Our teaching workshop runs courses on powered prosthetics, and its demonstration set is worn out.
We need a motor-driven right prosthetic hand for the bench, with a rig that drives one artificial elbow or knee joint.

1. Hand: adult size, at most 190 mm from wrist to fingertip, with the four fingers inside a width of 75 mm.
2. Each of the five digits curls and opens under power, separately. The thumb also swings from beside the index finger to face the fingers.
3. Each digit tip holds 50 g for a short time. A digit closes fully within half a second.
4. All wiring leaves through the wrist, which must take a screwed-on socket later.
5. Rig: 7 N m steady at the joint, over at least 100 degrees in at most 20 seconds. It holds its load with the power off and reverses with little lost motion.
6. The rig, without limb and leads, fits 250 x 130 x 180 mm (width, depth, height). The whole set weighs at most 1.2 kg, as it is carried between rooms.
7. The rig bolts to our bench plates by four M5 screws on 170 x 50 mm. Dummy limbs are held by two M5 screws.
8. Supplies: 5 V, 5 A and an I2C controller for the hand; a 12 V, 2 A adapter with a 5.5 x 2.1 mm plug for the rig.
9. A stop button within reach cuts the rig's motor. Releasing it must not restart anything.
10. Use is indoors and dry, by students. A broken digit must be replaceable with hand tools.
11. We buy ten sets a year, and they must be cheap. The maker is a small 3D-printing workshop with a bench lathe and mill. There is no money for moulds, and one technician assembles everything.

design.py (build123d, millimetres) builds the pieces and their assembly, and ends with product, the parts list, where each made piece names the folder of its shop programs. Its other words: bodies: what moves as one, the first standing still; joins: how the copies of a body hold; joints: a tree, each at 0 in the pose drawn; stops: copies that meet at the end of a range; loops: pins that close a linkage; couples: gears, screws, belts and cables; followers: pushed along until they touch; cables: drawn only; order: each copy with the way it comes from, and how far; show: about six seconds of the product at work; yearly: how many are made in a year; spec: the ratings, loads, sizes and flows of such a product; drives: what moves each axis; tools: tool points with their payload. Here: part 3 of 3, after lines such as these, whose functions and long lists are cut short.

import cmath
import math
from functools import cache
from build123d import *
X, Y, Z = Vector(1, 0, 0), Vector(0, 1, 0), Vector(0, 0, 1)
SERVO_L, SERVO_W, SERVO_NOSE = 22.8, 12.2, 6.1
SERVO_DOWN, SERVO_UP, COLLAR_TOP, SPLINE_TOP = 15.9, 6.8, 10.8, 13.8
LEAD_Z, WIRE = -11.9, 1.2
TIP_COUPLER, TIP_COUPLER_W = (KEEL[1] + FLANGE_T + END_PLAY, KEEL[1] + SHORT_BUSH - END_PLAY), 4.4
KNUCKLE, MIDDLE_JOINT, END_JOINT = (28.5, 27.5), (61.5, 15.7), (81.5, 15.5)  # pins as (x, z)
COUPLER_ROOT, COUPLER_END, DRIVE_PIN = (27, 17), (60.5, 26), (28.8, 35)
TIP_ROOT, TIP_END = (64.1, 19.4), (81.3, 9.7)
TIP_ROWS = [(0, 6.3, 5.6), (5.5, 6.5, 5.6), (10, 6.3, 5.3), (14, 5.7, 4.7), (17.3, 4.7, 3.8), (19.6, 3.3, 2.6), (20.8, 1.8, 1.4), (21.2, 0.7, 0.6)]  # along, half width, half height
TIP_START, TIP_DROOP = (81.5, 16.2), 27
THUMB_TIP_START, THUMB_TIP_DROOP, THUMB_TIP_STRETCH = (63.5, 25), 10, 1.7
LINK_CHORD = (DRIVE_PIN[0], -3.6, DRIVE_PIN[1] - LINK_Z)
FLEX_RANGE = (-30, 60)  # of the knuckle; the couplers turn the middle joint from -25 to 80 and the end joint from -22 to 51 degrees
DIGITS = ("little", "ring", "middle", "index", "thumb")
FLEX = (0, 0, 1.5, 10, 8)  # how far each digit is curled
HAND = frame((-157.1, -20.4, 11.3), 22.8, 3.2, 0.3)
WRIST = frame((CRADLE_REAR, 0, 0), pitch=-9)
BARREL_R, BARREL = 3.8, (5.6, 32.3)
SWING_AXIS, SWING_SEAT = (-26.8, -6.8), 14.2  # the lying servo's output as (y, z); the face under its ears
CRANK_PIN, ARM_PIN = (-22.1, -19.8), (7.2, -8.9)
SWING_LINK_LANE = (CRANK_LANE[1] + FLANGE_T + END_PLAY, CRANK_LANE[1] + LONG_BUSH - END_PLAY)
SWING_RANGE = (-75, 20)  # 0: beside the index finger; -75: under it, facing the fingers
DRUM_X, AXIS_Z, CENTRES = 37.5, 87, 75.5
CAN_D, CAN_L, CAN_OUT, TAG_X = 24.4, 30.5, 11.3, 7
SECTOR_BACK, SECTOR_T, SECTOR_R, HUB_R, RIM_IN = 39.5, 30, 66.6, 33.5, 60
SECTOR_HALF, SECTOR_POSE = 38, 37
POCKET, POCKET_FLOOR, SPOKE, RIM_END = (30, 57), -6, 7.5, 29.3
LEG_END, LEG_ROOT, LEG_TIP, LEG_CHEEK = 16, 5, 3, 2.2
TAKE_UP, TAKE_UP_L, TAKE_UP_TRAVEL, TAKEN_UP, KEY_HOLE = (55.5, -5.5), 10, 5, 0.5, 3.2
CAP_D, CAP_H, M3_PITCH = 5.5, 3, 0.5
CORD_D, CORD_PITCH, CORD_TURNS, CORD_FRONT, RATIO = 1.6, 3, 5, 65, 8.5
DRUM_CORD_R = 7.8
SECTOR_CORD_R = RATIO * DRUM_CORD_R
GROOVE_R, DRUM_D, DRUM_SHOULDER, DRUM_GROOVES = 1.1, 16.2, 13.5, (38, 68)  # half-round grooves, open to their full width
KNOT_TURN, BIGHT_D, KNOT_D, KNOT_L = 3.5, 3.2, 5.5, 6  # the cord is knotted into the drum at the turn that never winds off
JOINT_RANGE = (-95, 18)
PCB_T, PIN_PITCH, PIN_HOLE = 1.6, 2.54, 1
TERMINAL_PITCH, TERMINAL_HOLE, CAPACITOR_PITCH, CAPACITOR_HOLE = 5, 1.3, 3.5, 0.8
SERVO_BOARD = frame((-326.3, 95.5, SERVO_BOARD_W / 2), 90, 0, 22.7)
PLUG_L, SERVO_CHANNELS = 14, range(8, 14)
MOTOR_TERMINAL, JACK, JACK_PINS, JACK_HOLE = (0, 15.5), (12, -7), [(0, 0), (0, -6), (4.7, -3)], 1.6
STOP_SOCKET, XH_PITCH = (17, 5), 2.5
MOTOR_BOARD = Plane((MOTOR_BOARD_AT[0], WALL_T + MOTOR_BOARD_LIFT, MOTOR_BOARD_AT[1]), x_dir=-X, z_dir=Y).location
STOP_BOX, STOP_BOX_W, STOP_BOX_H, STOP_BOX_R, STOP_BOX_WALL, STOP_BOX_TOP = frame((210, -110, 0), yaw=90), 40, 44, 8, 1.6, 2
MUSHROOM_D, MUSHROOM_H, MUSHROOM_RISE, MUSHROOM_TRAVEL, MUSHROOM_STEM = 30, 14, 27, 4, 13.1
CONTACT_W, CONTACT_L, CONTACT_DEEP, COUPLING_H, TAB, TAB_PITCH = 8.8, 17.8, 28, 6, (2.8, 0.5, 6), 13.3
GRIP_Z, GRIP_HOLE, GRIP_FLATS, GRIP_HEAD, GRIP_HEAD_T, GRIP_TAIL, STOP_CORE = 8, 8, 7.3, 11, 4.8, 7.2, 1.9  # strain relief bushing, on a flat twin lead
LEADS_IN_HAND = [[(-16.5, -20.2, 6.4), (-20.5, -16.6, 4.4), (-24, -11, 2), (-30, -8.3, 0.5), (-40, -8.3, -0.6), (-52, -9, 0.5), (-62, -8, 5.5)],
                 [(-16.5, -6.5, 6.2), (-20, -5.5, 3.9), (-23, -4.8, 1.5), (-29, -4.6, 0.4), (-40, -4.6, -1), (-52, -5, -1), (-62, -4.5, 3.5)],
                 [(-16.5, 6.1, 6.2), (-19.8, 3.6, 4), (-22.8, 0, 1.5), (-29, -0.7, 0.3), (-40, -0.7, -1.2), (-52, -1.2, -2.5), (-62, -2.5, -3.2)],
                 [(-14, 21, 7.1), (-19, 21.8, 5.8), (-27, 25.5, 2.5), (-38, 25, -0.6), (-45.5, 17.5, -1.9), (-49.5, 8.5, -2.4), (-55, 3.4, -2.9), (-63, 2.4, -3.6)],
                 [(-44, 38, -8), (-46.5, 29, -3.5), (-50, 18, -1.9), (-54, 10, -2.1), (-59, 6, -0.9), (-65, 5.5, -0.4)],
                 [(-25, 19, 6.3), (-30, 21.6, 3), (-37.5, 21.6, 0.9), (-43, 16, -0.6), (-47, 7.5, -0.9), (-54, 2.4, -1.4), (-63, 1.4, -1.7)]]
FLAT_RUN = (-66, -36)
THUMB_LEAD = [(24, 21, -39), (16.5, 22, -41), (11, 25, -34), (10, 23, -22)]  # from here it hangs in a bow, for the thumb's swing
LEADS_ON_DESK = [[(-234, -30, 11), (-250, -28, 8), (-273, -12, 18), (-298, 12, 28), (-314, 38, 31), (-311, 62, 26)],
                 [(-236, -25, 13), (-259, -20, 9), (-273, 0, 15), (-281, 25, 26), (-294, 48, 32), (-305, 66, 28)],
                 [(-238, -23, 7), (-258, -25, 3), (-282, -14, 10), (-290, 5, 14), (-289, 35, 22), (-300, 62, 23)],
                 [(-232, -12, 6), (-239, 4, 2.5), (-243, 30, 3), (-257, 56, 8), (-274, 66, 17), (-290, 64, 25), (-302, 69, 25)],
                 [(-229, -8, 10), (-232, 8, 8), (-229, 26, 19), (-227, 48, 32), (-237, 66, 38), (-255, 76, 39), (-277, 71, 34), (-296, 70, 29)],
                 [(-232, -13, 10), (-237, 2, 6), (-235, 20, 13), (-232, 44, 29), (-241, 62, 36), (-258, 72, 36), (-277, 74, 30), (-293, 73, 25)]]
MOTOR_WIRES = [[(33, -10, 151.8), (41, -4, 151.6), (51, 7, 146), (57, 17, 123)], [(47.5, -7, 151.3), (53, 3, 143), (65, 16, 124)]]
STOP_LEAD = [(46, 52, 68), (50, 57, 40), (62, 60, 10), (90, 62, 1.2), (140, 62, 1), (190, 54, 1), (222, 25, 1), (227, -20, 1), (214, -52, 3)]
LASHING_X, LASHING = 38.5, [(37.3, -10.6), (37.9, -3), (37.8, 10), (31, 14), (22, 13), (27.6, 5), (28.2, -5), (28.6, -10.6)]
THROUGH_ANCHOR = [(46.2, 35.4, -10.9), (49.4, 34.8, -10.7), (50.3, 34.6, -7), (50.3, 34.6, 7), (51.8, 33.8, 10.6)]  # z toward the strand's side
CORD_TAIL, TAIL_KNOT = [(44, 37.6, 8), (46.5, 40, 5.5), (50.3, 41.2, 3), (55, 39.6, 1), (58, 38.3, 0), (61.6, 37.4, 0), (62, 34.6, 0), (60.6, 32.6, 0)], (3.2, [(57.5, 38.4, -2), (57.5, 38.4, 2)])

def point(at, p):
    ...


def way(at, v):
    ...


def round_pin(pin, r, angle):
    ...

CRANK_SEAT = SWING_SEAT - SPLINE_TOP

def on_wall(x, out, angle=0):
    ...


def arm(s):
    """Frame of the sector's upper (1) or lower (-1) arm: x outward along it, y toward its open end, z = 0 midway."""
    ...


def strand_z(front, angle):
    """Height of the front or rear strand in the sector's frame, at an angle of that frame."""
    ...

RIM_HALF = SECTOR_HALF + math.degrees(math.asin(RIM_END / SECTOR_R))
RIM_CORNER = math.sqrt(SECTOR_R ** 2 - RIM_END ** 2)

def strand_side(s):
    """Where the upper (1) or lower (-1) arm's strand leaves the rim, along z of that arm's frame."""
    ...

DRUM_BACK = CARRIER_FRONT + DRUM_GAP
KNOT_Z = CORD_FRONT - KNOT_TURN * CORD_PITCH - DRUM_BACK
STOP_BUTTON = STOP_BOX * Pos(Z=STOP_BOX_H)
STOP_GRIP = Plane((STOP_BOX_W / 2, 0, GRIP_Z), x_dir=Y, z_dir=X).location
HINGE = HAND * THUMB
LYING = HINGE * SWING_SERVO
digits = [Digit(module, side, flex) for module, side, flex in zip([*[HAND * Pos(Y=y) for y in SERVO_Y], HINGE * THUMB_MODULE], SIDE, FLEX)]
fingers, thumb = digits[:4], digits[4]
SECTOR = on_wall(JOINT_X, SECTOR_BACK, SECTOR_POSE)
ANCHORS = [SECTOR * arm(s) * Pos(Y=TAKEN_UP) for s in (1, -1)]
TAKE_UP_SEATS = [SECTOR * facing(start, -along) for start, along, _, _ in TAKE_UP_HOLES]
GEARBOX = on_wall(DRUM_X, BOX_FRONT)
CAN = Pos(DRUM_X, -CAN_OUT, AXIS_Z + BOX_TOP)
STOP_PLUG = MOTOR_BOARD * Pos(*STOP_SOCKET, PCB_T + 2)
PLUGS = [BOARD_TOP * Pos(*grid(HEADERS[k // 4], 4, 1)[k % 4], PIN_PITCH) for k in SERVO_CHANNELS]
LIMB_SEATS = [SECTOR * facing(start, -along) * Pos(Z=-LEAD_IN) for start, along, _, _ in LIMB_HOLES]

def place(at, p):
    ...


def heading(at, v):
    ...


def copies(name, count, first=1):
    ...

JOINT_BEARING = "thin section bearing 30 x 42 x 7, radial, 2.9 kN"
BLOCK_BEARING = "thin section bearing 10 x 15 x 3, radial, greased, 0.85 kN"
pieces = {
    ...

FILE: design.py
    "Hub screw": {"bought": "ISO4762 M3x16", "finish": "stainless steel"},
    "Take-up screw": {"bought": "ISO4762 M3x10", "finish": "stainless steel"},
    "Set screw": {"bought": "ISO4026 M2.5x3"},
    "Insert": {"bought": "INSERT M3x6"},
    "Limb insert": {"bought": "INSERT M5x10"},
    "Base insert": {"bought": "INSERT M5x6"},
    "Notice": {"bought": "self-adhesive aluminium label 50 x 30 x 0.5, yellow, engraved BOLT DOWN BEFORE FITTING A LIMB", "material": "aluminium", "finish": "yellow plastic", "grams": 2},
    "Dowel": {"bought": "ISO2338 4x16"},
    "Stop pin": {"bought": "ISO2338 6x30"},
    "Wall screw": {"bought": "TAPPING 2.9x19"},
    "Board screw": {"bought": "TAPPING 2.9x13"},
    "Board spacer": {"bought": "round spacer M3 x 5, bore 3.2, outside 6, nylon", "material": "pa6", "finish": "natural white nylon", "grams": 0.115},
    "Joint bearing outer ring": {"bought": JOINT_BEARING, "material": "bearing steel", "finish": "ground steel", "grams": 12},
    "Joint bearing inner ring": {"bought": JOINT_BEARING, "material": "bearing steel", "finish": "ground steel", "grams": 10.2},
    "Joint bearing balls": {"bought": JOINT_BEARING, "material": "steel balls in a brass cage", "finish": "brass", "grams": 2.8},
    "Block bearing outer ring": {"bought": BLOCK_BEARING, "material": "bearing steel", "finish": "blackened steel", "grams": 0.9},
    "Block bearing inner ring": {"bought": BLOCK_BEARING, "material": "bearing steel", "finish": "ground steel", "grams": 0.5},
    "Drum bearing outer ring": {"bought": "BEARING 6000"},
    "Drum bearing inner ring": {"bought": "BEARING 6000"},
}

SERVO_STALL, SERVO_SPEED, PIVOT_YIELD = 0.18, 600, 0.8  # N m, of which a third in steady use; degrees a second; what friction in the pivots leaves
KNUCKLE_RATIOS, SWING_RATIOS = (0.86, 1.2), (0.68, 1.2)  # servo angle to joint angle, least and most over the range
MOTOR_RATED, MOTOR_LIMITED, MOTOR_RPM, CORD_YIELD = 1, 1.5, 10, 0.85  # N m steady; N m at the motor board's 0.43 A limit

RIG_RATED = round(MOTOR_RATED * RATIO * CORD_YIELD)
bodies, joints, loops, drives, tools, modules = {"frame": []}, [], [], [], [], []


def hinge(name, on, moves, at, p, axis, **more):
    joints.append({"name": name, "type": "hinge", "on": on, "moves": moves, "at": place(at, p), "axis": heading(at, axis), **more})


def servo_drive(joint, k, ratios):
    """A servo is listed at the joint that its horn and link move, with the least torque of the range and its speed at half load."""
    peak = SERVO_STALL * ratios[0] * PIVOT_YIELD
    return {"joint": joint, "by": [f"Servo case-{k}", f"Servo output-{k}"], "rated": round(peak / 3, 3), "peak": round(peak, 3), "speed": round(SERVO_SPEED / 2 / ratios[1])}


def pin_at(pin, y=0):
    return pin[0], y, pin[1]


def curled(*angles):
    return {f"{name} knuckle": angle - flex for name, angle, flex in zip(DIGITS, angles, FLEX)}


def put(names, at, v, travel):
    return {"put": [names] if isinstance(names, str) else names, "from": heading(at, v), "travel": travel}


for k, (name, d, flex) in enumerate(zip(DIGITS, digits, FLEX), 1):
    on, last = ("thumb base", "Thumb tip-1") if d is thumb else ("frame", f"Middle phalanx-{k}")
    bodies.update({f"{name} horn": [f"Servo output-{k}", f"Horn-{k}", f"Horn screw-{k}", f"Ball bush-{2 * k - 1}", f"Horn pivot-{k}"], f"{name} link": [f"Arched link-{k}"],
                   f"{name} proximal": [f"Proximal phalanx-{k}", f"Ball bush-{2 * k}", f"Link pivot-{k}", f"Middle pivot-{k}"], f"{name} coupler": [f"Coupler-{k}"], f"{name} middle": [last, f"Coupler pivot-{2 * k}"]})
    hinge(f"{name} knuckle", on, f"{name} proximal", d.root, pin_at(KNUCKLE), Y, range=[v - flex for v in FLEX_RANGE])
    hinge(f"{name} middle joint", f"{name} proximal", f"{name} middle", d.proximal, pin_at(MIDDLE_JOINT), Y)
    hinge(f"{name} coupler", on, f"{name} coupler", d.root, pin_at(COUPLER_ROOT), Y)
    hinge(f"{name} servo", on, f"{name} horn", d.servo, (0, 0, SPLINE_TOP), -Z)
    joints.append({"name": f"{name} link", "type": "ball", "on": f"{name} horn", "moves": f"{name} link", "at": place(d.link, (0, 0, 0)), "axis": heading(d.servo, Z)})
    loops += [{"between": [f"{name} link", f"{name} proximal"], "at": place(d.link, LINK_CHORD), "type": "ball"},
              {"between": [f"{name} coupler", f"{name} middle"], "at": place(d.middle, pin_at(COUPLER_END)), "axis": heading(d.root, Y)}]
    drives.append(servo_drive(f"{name} knuckle", k, KNUCKLE_RATIOS))
    steps = [{"put": [f"{name.capitalize()} cradle-1"]}, put([f"Servo case-{k}", f"Servo output-{k}"], d.root, Y, 16), put(copies("Ear screw", 2, 2 * k - 1), d.root, Z, 20),
             put(f"Coupler-{k}", d.root, X, 15), put(f"Coupler pivot-{2 * k - 1}", d.root, -Y, 14), put(f"Proximal phalanx-{k}", d.coupler, X, 45), put(f"Knuckle pivot-{k}", d.root, Y, 12),
             put(last, d.proximal * Rot(Y=10), X, 20), put([f"Middle pivot-{k}", f"Coupler pivot-{2 * k}"], d.root, -Y, 14)]
    if d is not thumb:
        bodies[f"{name} proximal"] += [f"Short bush-{2 * k - 1}", f"Tip pivot-{2 * k - 1}"]
        bodies.update({f"{name} tip": [f"Finger tip-{k}", f"End pivot-{k}", f"Short bush-{2 * k}", f"Tip pivot-{2 * k}"], f"{name} tip coupler": [f"Tip coupler-{k}"]})
        hinge(f"{name} end joint", f"{name} middle", f"{name} tip", d.middle, pin_at(END_JOINT), Y)
        hinge(f"{name} tip coupler", f"{name} proximal", f"{name} tip coupler", d.proximal, pin_at(TIP_ROOT, sum(TIP_COUPLER) / 2), Y)
        loops.append({"between": [f"{name} tip coupler", f"{name} tip"], "at": place(d.tip, pin_at(TIP_END, sum(TIP_COUPLER) / 2)), "axis": heading(d.root, Y)})
        steps += [put(f"Finger tip-{k}", d.tip, X, 15), put(f"End pivot-{k}", d.root, -Y, 14),
                  {"group": f"{name} tip coupler", "steps": [{"put": [f"Tip coupler-{k}"]}, put(copies("Short bush", 2, 2 * k - 1), d.root, -Y, 6)]},
                  put(f"@{name} tip coupler", d.root, Y, 6), put(copies("Tip pivot", 2, 2 * k - 1), d.root, Y, 9)]
    start, droop, stretch, at, end = (THUMB_TIP_START, THUMB_TIP_DROOP, THUMB_TIP_STRETCH, d.middle, last) if d is thumb else (TIP_START, TIP_DROOP, 1, d.tip, f"Finger tip-{k}")
    tools.append({"on": end, "at": place(at, pin_at(round_pin(start, TIP_ROWS[-1][0] * stretch, -droop))), "payload_kg": 0.05})  # an estimate; for short holds, as it is above the servo's steady third
    modules.append({"group": f"{name} module", "steps": [*steps,
                    {"group": f"{name} horn", "steps": [{"put": [f"Arched link-{k}"]}, put(f"Ball bush-{2 * k - 1}", d.link, Z, 5), put(f"Ball bush-{2 * k}", d.link, Y, 5),
                                                        put(f"Horn-{k}", d.root, Z, 10), put(f"Horn pivot-{k}", d.root, -Z, 12)]},
                    put(f"@{name} horn", d.root, Z, 15), put(f"Horn screw-{k}", d.root, Z, 10), put(f"Link pivot-{k}", d.root, -Y, 14)]})

bodies.update({"thumb base": ["Thumb base-1", "Thumb cradle-1", "Servo case-5", *copies("Ear screw", 2, 9), *copies("Rail screw", 2, 9), "Knuckle pivot-5", "Coupler pivot-9", "Arm pivot-1"],
               "swing crank": ["Servo output-6", "Swing crank-1", "Crank screw-1", "Long bush-3", "Crank pivot-1"], "swing link": ["Swing link-1"],
               "drum": ["Motor shaft-1", "Drum-1", "Drum hub-1", "Set screw-1", "Block bearing inner ring-1", "Drum bearing inner ring-1"],
               "sector": ["Sector-1", *copies("Insert", 2, 5), *copies("Limb insert", 2), *copies("Joint bearing outer ring", 2)], "stop button": ["Stop button head-1"]})
joints.insert(0, {"name": "thumb swing", "type": "hinge", "on": "frame", "moves": "thumb base", "at": place(HINGE, (sum(BARREL) / 2, 0, 0)), "axis": heading(HINGE, X), "range": list(SWING_RANGE)})
hinge("swing servo", "frame", "swing crank", HINGE, (CRANK_SEAT, *SWING_AXIS), X)
hinge("swing link", "swing crank", "swing link", HINGE, (sum(SWING_LINK_LANE) / 2, *CRANK_PIN), X)
loops.append({"between": ["swing link", "thumb base"], "at": place(HINGE, (sum(SWING_LINK_LANE) / 2, *ARM_PIN)), "axis": heading(HINGE, X)})
hinge("rig joint", "frame", "sector", SECTOR, (0, 0, SECTOR_T / 2), Z, range=list(JOINT_RANGE))
hinge("drum", "frame", "drum", GEARBOX, (0, 0, 0), Z)
# The take-up screws are set by hand, to about 100 N in both strands; 5 mm of an anchor's travel takes up 3.3 mm of cord.
followers = []
for k, (name, at) in enumerate(zip(("upper", "lower"), TAKE_UP_SEATS), 1):
    turns = [360 * (lift - TAKEN_UP) / M3_PITCH for lift in (0, TAKE_UP_TRAVEL)]
    bodies.update({f"{name} take-up": [f"Take-up screw-{k}"], f"{name} anchor": [f"Cord anchor-{k}"]})
    hinge(f"{name} take-up", "sector", f"{name} take-up", at, (0, 0, 0), Z, type="screw", pitch=M3_PITCH, range=turns, holds_by=[f"Take-up screw-{k}", f"Insert-{4 + k}"])
    hinge(f"{name} anchor", "sector", f"{name} anchor", at, (0, 0, 0), Z, type="slide", range=[-TAKEN_UP, RIM_END - LEG_END], comes_out=True)  # it lifts off its rails once the cord is untied
    followers.append({"joint": f"{name} anchor", "between": [f"Cord anchor-{k}", f"Take-up screw-{k}"], "toward": -1})
hinge("stop button", "frame", "stop button", STOP_BUTTON, (0, 0, MUSHROOM_RISE), -Z, type="slide", range=[0, MUSHROOM_TRAVEL], holds_by=["Stop button head-1", "Stop button body-1"])
# The rig stands by itself without a limb; before it is loaded, it is bolted to a bench plate by the inserts in its base.
drives += [servo_drive("thumb swing", 6, SWING_RATIOS),
           {"joint": "rig joint", "by": ["Gearbox-1", "Motor shaft-1"], "rated": RIG_RATED, "peak": round(MOTOR_LIMITED * RATIO * CORD_YIELD, 1), "speed": round(6 * MOTOR_RPM / RATIO)}]

WALL = on_wall(0, 0)
order = [{"put": ["Stand-1"]}, put(copies("Base insert", 4), WALL, -Y, 8), put("Notice-1", WALL, Y, 20),
         {"group": "motor", "steps": [{"put": ["Bearing plate-1"]}, put(["Block bearing outer ring-1", "Block bearing inner ring-1"], WALL, Z, 6),
                                      put(["Gearbox-1", "Motor can-1", "Motor shaft-1"], WALL, -Z, 16)]},
         put("@motor", WALL, Y, 52), put(copies("Motor screw", 4), WALL, Z, 14),
         {"group": "drum", "steps": [{"put": ["Drum-1"]}, put("Drum hub-1", WALL, -Z, 20)]}, put("@drum", WALL, Z, 15), put("Set screw-1", WALL, X, 10),
         {"group": "axle", "steps": [{"put": ["Axle-1"]}, put([*copies("Insert", 4), *copies("Dowel", 4), "Stop pin-1"], WALL, Z, 24), put(copies("Dowel", 4, 5), WALL, -Z, 12)]},
         put("@axle", WALL, Z, 80), put(copies("Wall screw", 4), WALL, -Z, 22),
         {"group": "sector", "steps": [{"put": ["Sector-1"]}, put([f"Joint bearing {part}-1" for part in ("outer ring", "inner ring", "balls")], WALL, -Z, 10),
                                       *[put(name, at, Z, 12) for name, at in zip(copies("Limb insert", 2), LIMB_SEATS)],
                                       put([f"Joint bearing {part}-2" for part in ("outer ring", "inner ring", "balls")], WALL, Z, 10),
                                       *[put(name, at, Z, 15) for k, at in enumerate(TAKE_UP_SEATS, 1) for name in (f"Insert-{4 + k}", f"Take-up screw-{k}", f"Cord anchor-{k}")]]},
         put("@sector", WALL, Z, 40),
         {"group": "plate", "steps": [{"put": ["Front plate-1"]}, put(["Drum bearing outer ring-1", "Drum bearing inner ring-1"], WALL, -Z, 12)]},
         put("@plate", WALL, Z, 12), put(copies("Hub screw", 4), WALL, Z, 20),
         {"group": "motor board", "steps": [{"put": ["Motor board-1"]}, put(["Terminal block-2", "Power jack-1", "Stop socket-1"], MOTOR_BOARD, Z, 8)]},
         put(copies("Board spacer", 4), MOTOR_BOARD, Z, 8), put("@motor board", MOTOR_BOARD, Z, 10), put(copies("Board screw", 4), MOTOR_BOARD, Z, 16),
         {"group": "stop box", "steps": [{"put": ["Stop box-1"]}, put(["Stop button body-1", "Stop button head-1"], STOP_BOX, Z, 12), put("Stop button nut-1", STOP_BOX, -Z, 45),
                                         put("Stop button contacts-1", STOP_BOX, -Z, 40), put("Lead grip-1", STOP_BOX, X, 10)]},
         put("@stop box", Location(), Z, 30), put("Stop plug-1", MOTOR_BOARD, Z, 8),
         {"group": "hand", "steps": [
             {"put": ["Rail-1"]},
             {"group": "thumb", "steps": [{"put": ["Thumb base-1"]}, put("Long bush-1", HINGE, X, 6), put("Long bush-2", HINGE, -X, 6),
                                          modules[4], put("@thumb module", thumb.root, X, 20), put(copies("Rail screw", 2, 9), thumb.root, -X, 14)]},
             put("@thumb", HINGE, Y, 30), put("Swing pivot-1", HINGE, -X, 12), put("Swing pivot-2", HINGE, X, 12),
             # Each finger comes down in front of the rail, and is pushed home as its lead is laid up into the rail's notch.
             *[step for k in (3, 2, 1, 0) for step in (modules[k], {"put": [f"@{DIGITS[k]} module"], "path": [heading(HAND, X * 4), heading(HAND, Z * 45)]},
                                                       put(copies("Rail screw", 2, 2 * k + 1), HAND, -X, 8.5))],
             {"group": "swing crank", "steps": [{"put": ["Swing crank-1"]}, put("Long bush-3", HINGE, X, 5), put("Swing link-1", HINGE, X, 5), put("Crank pivot-1", HINGE, X, 10)]},
             {"group": "swing servo", "steps": [{"put": ["Servo case-6", "Servo output-6"]}, put("@swing crank", HINGE, -X, 8), put("Crank screw-1", HINGE, -X, 10),
                                                put("Servo post-1", HINGE, X, 15), put("Post screw-2", HINGE, -X, 10)]},
             {"group": "palm", "steps": [{"put": ["Palm-1"]}, put("@swing servo", HINGE, Z, 30), put("Post screw-1", HINGE, -X, 8.5), put("Palm screw-7", HAND * WRIST, -Z, 10)]},
             put("@palm", HINGE, -Z, 40), put(copies("Palm screw", 6), HAND, -Z, 14), put("Arm pivot-1", HINGE, -X, 12)]},
         put("@hand", Location(), Z, 50),
         {"group": "servo board", "steps": [{"put": ["Servo board-1"]}, put([*copies("Servo header", 4), "Capacitor-1", "Terminal block-1"], SERVO_BOARD, Z, 8), *[put(name, SERVO_BOARD, Z, 10) for name in copies("Servo plug", 6)]]},
         put("@servo board", Location(), Z, 30)]

# ---- Cables
# Rails: 5 V 5 A from a bench supply into Terminal block-1 passes the servo board's fuse and reverse-polarity transistor to its six servos (0.8 A each at stall);
#   each servo's lead (brown 0 V, red 5 V, orange pulse) runs to its plug, and its potentiometer and driver are inside it.
#   3.3 V 10 mA from the board's own regulator feeds its logic; no supply pin of the I2C header is connected, so the bench supply's switch stops the servos.
#   The supply, and the controller on the I2C header, are bench equipment
# 12 V 2 A from a mains adapter into Power jack-1 passes the motor board's fuse, and then Stop plug-1, the black twin lead and the stop button's closed contact (5 A);
#   the H-bridge, limited to 0.43 A to spare the gears, drives the gear motor from Terminal block-2 by the yellow and the blue wire.
#   It runs while one of the board's two jog buttons is held, or from the bench controller on the board's signal plug.
#   The stop button, or a pulled plug, cuts the bridge's supply and drops a self-holding relay, which locks the controller out.
#   Twisting the button free restarts nothing: only the jog buttons work, to back the sector off, until the board's reset button is pressed.
#   The rig has no encoder: it is homed on its stop pin, which bears the limited torque. The worm is its brake.

def on_body(body, at, points):
    return [(body, point(at, p)) for p in points]


def tangents(route):
    points = [p for _, p in route]
    return [((p - a).normalized() + (b - p).normalized()).normalized() if a != p != b else (b - a).normalized() for a, p, b in zip(points[:1] + points, points, points[1:] + points[-1:])]


def cable(d, finish, route):
    return {"d": d, "finish": finish, "through": [[body, [round(v, 3) for v in p], [round(v, 4) for v in t]] for (body, p), t in zip(route, tangents(route))]}


def servo_lead(body, servo, route, plug):
    """Three wires side by side, from a servo's case to its plug; over the palm's floor they lie flat."""
    route = [*on_body(body, servo, [(-SERVO_NOSE, 0, LEAD_Z), (-SERVO_NOSE - 3, 0, LEAD_Z)]), *route, *on_body("frame", plug, [(0, 0, PLUG_L + 5), (0, 0, PLUG_L)])]
    across, sides = way(servo, Y), []
    for (_, p), t in zip(route, tangents(route)):
        if FLAT_RUN[0] < point(HAND.inverse(), p).X < FLAT_RUN[1]:
            level = way(HAND, Z).cross(t)
            across = level * math.copysign(1, level.dot(across))
        across = (across - t * across.dot(t)).normalized()
        sides.append(across * WIRE)
    sides[-2:] = [way(plug, Y) * PIN_PITCH * 0.8, way(plug, Y) * PIN_PITCH]
    return [cable(WIRE, f"{colour} rubber", [(b, p + side * row) for (b, p), side in zip(route, sides)]) for row, colour in ((1, "#5a2c1c"), (0, "#d8261c"), (-1, "#f08a1c"))]


DESK = Location()
cables = []
for k, (inside, outside) in enumerate(zip(LEADS_IN_HAND, LEADS_ON_DESK)):
    body, servo, start = ("thumb base", thumb.servo, on_body("thumb base", HINGE, THUMB_LEAD)) if k == 4 else ("frame", LYING if k == 5 else digits[k].servo, [])
    cables += servo_lead(body, servo, [*start, *on_body("frame", HAND, inside), *on_body("frame", DESK, outside)], PLUGS[k])
for side, colour, arch in zip((-1, 1), ("#f0b410", "#1850a8"), MOTOR_WIRES):
    entry = MOTOR_BOARD * Pos(MOTOR_TERMINAL[0] - side * TERMINAL_PITCH / 2, MOTOR_TERMINAL[1], PCB_T + 3.6)
    cables.append(cable(1.5, f"{colour} rubber", [*on_body("frame", CAN, [(side * TAG_X, 0, CAN_L + 2)]), *on_body("frame", DESK, arch), *on_body("frame", entry, [(0, 12, 0), (0, 1, 0)])]))

twin = [*on_body("frame", DESK, STOP_LEAD), *on_body("frame", STOP_BOX * STOP_GRIP, [(0, 0, 15), (0, 0, GRIP_HEAD_T), (0, 0, -GRIP_TAIL)])]
for s in (1, -1):  # the stop lead's two cores lie side by side, from the plug to the closed contact's tabs
    poles = [(0, s * XH_PITCH / 2, 7.8), (0, s * XH_PITCH / 2, 18)]
    beside = [(body, p + t.cross(Z).normalized() * s * STOP_CORE / 2) for (body, p), t in zip(twin, tangents(twin))]
    tab = (-CONTACT_W / 2, s * TAB_PITCH / 2, STOP_BOX_H - CONTACT_DEEP - TAB[2])
    cables.append(cable(STOP_CORE, "black rubber", [*on_body("frame", STOP_PLUG, poles), *beside, *on_body("frame", STOP_BOX, [(8, s * 2, 6), (2, s * 4.5, 3), (-2.5, tab[1], 4.5), tab])]))


def strand(front, angles):
    return on_body("sector", SECTOR, [(*round_pin((0, 0), SECTOR_CORD_R, a), strand_z(front, a)) for a in angles])


def lashing(s, turns):
    """Turns of cord round an anchor's bar, then through its eye and down its side to the notch in the rim's corner. The cord is pre-stretched polyethylene braid of 2.5 kN."""
    side = math.copysign(1, strand_side(s))
    loops = [(LASHING_X + (CORD_D + 0.1) * (k + i / len(LASHING)), y, side * across) for k in range(4 - turns, 5) for i, (y, across) in enumerate(LASHING)][:-len(LASHING)]
    return [*on_body("upper anchor" if s > 0 else "lower anchor", ANCHORS[s < 0], [*loops, *[(x, y, side * z) for x, y, z in THROUGH_ANCHOR]]),
            *on_body("sector", SECTOR * arm(s), [(RIM_CORNER - 0.4, RIM_END - 0.5, strand_side(s))])]


def spaced(start, end, steps):
    return [start + (end - start) * k / steps for k in range(steps + 1)]


LEAVE = math.degrees(math.acos((SECTOR_CORD_R + DRUM_CORD_R) / CENTRES))  # the strands cross between sector and drum
coils = [("drum" if 2 < a / 360 < CORD_TURNS - 2 else "frame", point(on_wall(DRUM_X, CORD_FRONT), (*round_pin((0, 0), DRUM_CORD_R, -a), -CORD_PITCH * a / 360)))
         for a in spaced(LEAVE, 360 * CORD_TURNS - LEAVE, 8 * CORD_TURNS)]
cables.append(cable(CORD_D, "#f4f1e8 fabric", [*lashing(1, 4), *strand(True, spaced(183 - RIM_HALF, 180 - SECTOR_POSE - LEAVE, 2)), *coils,
                                              *strand(False, spaced(180 - SECTOR_POSE + LEAVE, 177 + RIM_HALF, 9)), *lashing(-1, 1)[::-1]]))
cables += [cable(d, "#f4f1e8 fabric", on_body("upper anchor", ANCHORS[0], points)) for d, points in ((CORD_D, CORD_TAIL), TAIL_KNOT)]  # the cord's tail, knotted on the upper anchor's nose
cables.append(cable(BIGHT_D - 0.2, "#f4f1e8 fabric", on_body("drum", on_wall(DRUM_X, DRUM_BACK), [(GROOVE_R - DRUM_D / 2, 0, KNOT_Z), (KNOT_L, 0, KNOT_Z)])))  # the cord's knotted bight

product = {
    "name": "3D printed prosthetic hand with its capstan joint rig", "yearly": 10, "pieces": pieces, "bodies": bodies, "joints": joints, "loops": loops, "followers": followers, "drives": drives, "tools": tools,
    "stops": [{"joint": "rig joint", "at": end, "between": ["Sector-1", "Stop pin-1"]} for end in JOINT_RANGE],
    "couples": [{"follows": "drum", "drive": "rig joint", "ratio": -RATIO, "cable": True}],
    "joins": [["Drum bearing outer ring-1", "Front plate-1", "press"], ["Block bearing outer ring-1", "Bearing plate-1", "glue"], ["Drum hub-1", "Drum-1", "glue"],
              *[[f"Knuckle pivot-{k}", f"{name.capitalize()} cradle-1", "press"] for k, name in enumerate(DIGITS, 1)], *[[name, "Sector-1", "press"] for name in copies("Limb insert", 2)],
              *[[name, "Sector-1", "press"] for name in copies("Joint bearing outer ring", 2)], *[[name, "Axle-1", "press"] for name in copies("Insert", 4)],
              *[[name, "Sector-1", "press"] for name in copies("Insert", 2, 5)], *[[name, "Stand-1", "press"] for name in copies("Base insert", 4)],
              *[[name, "Axle-1", "press"] for name in copies("Dowel", 8)],
              ["Notice-1", "Stand-1", "glue"], ["Lead grip-1", "Stop box-1", "snap"], ["Stop plug-1", "Stop socket-1", "press"],
              *[[name, "Servo board-1", "solder"] for name in (*copies("Servo header", 4), "Capacitor-1", "Terminal block-1")], *[[name, "Motor board-1", "solder"] for name in ("Terminal block-2", "Power jack-1", "Stop socket-1")],
              *[[f"Servo plug-{n}", f"Servo header-{1 + k // 4}", "press"] for n, k in enumerate(SERVO_CHANNELS, 1)]],
    "order": order, "cables": cables,
    "show": [{"move": {"rig joint": -8, "thumb swing": 18, **curled(-24, -24, -24, -24, -28)}, "seconds": 1.2},
             {"move": {"rig joint": -16, "thumb swing": 6, **curled(0, 3, 7, -24, 18)}, "seconds": 1.2},
             {"move": {"rig joint": -24, "thumb swing": 16, **curled(-20, -18, -14, 10, 14)}, "seconds": 1.2},
             {"move": {"rig joint": -32, "thumb swing": 18, **curled(-24, -24, -24, -24, -28)}, "seconds": 1.2},
             {"move": {"rig joint": -40, "thumb swing": 0, **curled(*FLEX)}, "seconds": 1.2}],
    "spec": {"grams": 880,
             "loads": [{"joint": "rig joint", "newton_metres": RIG_RATED}]},
}
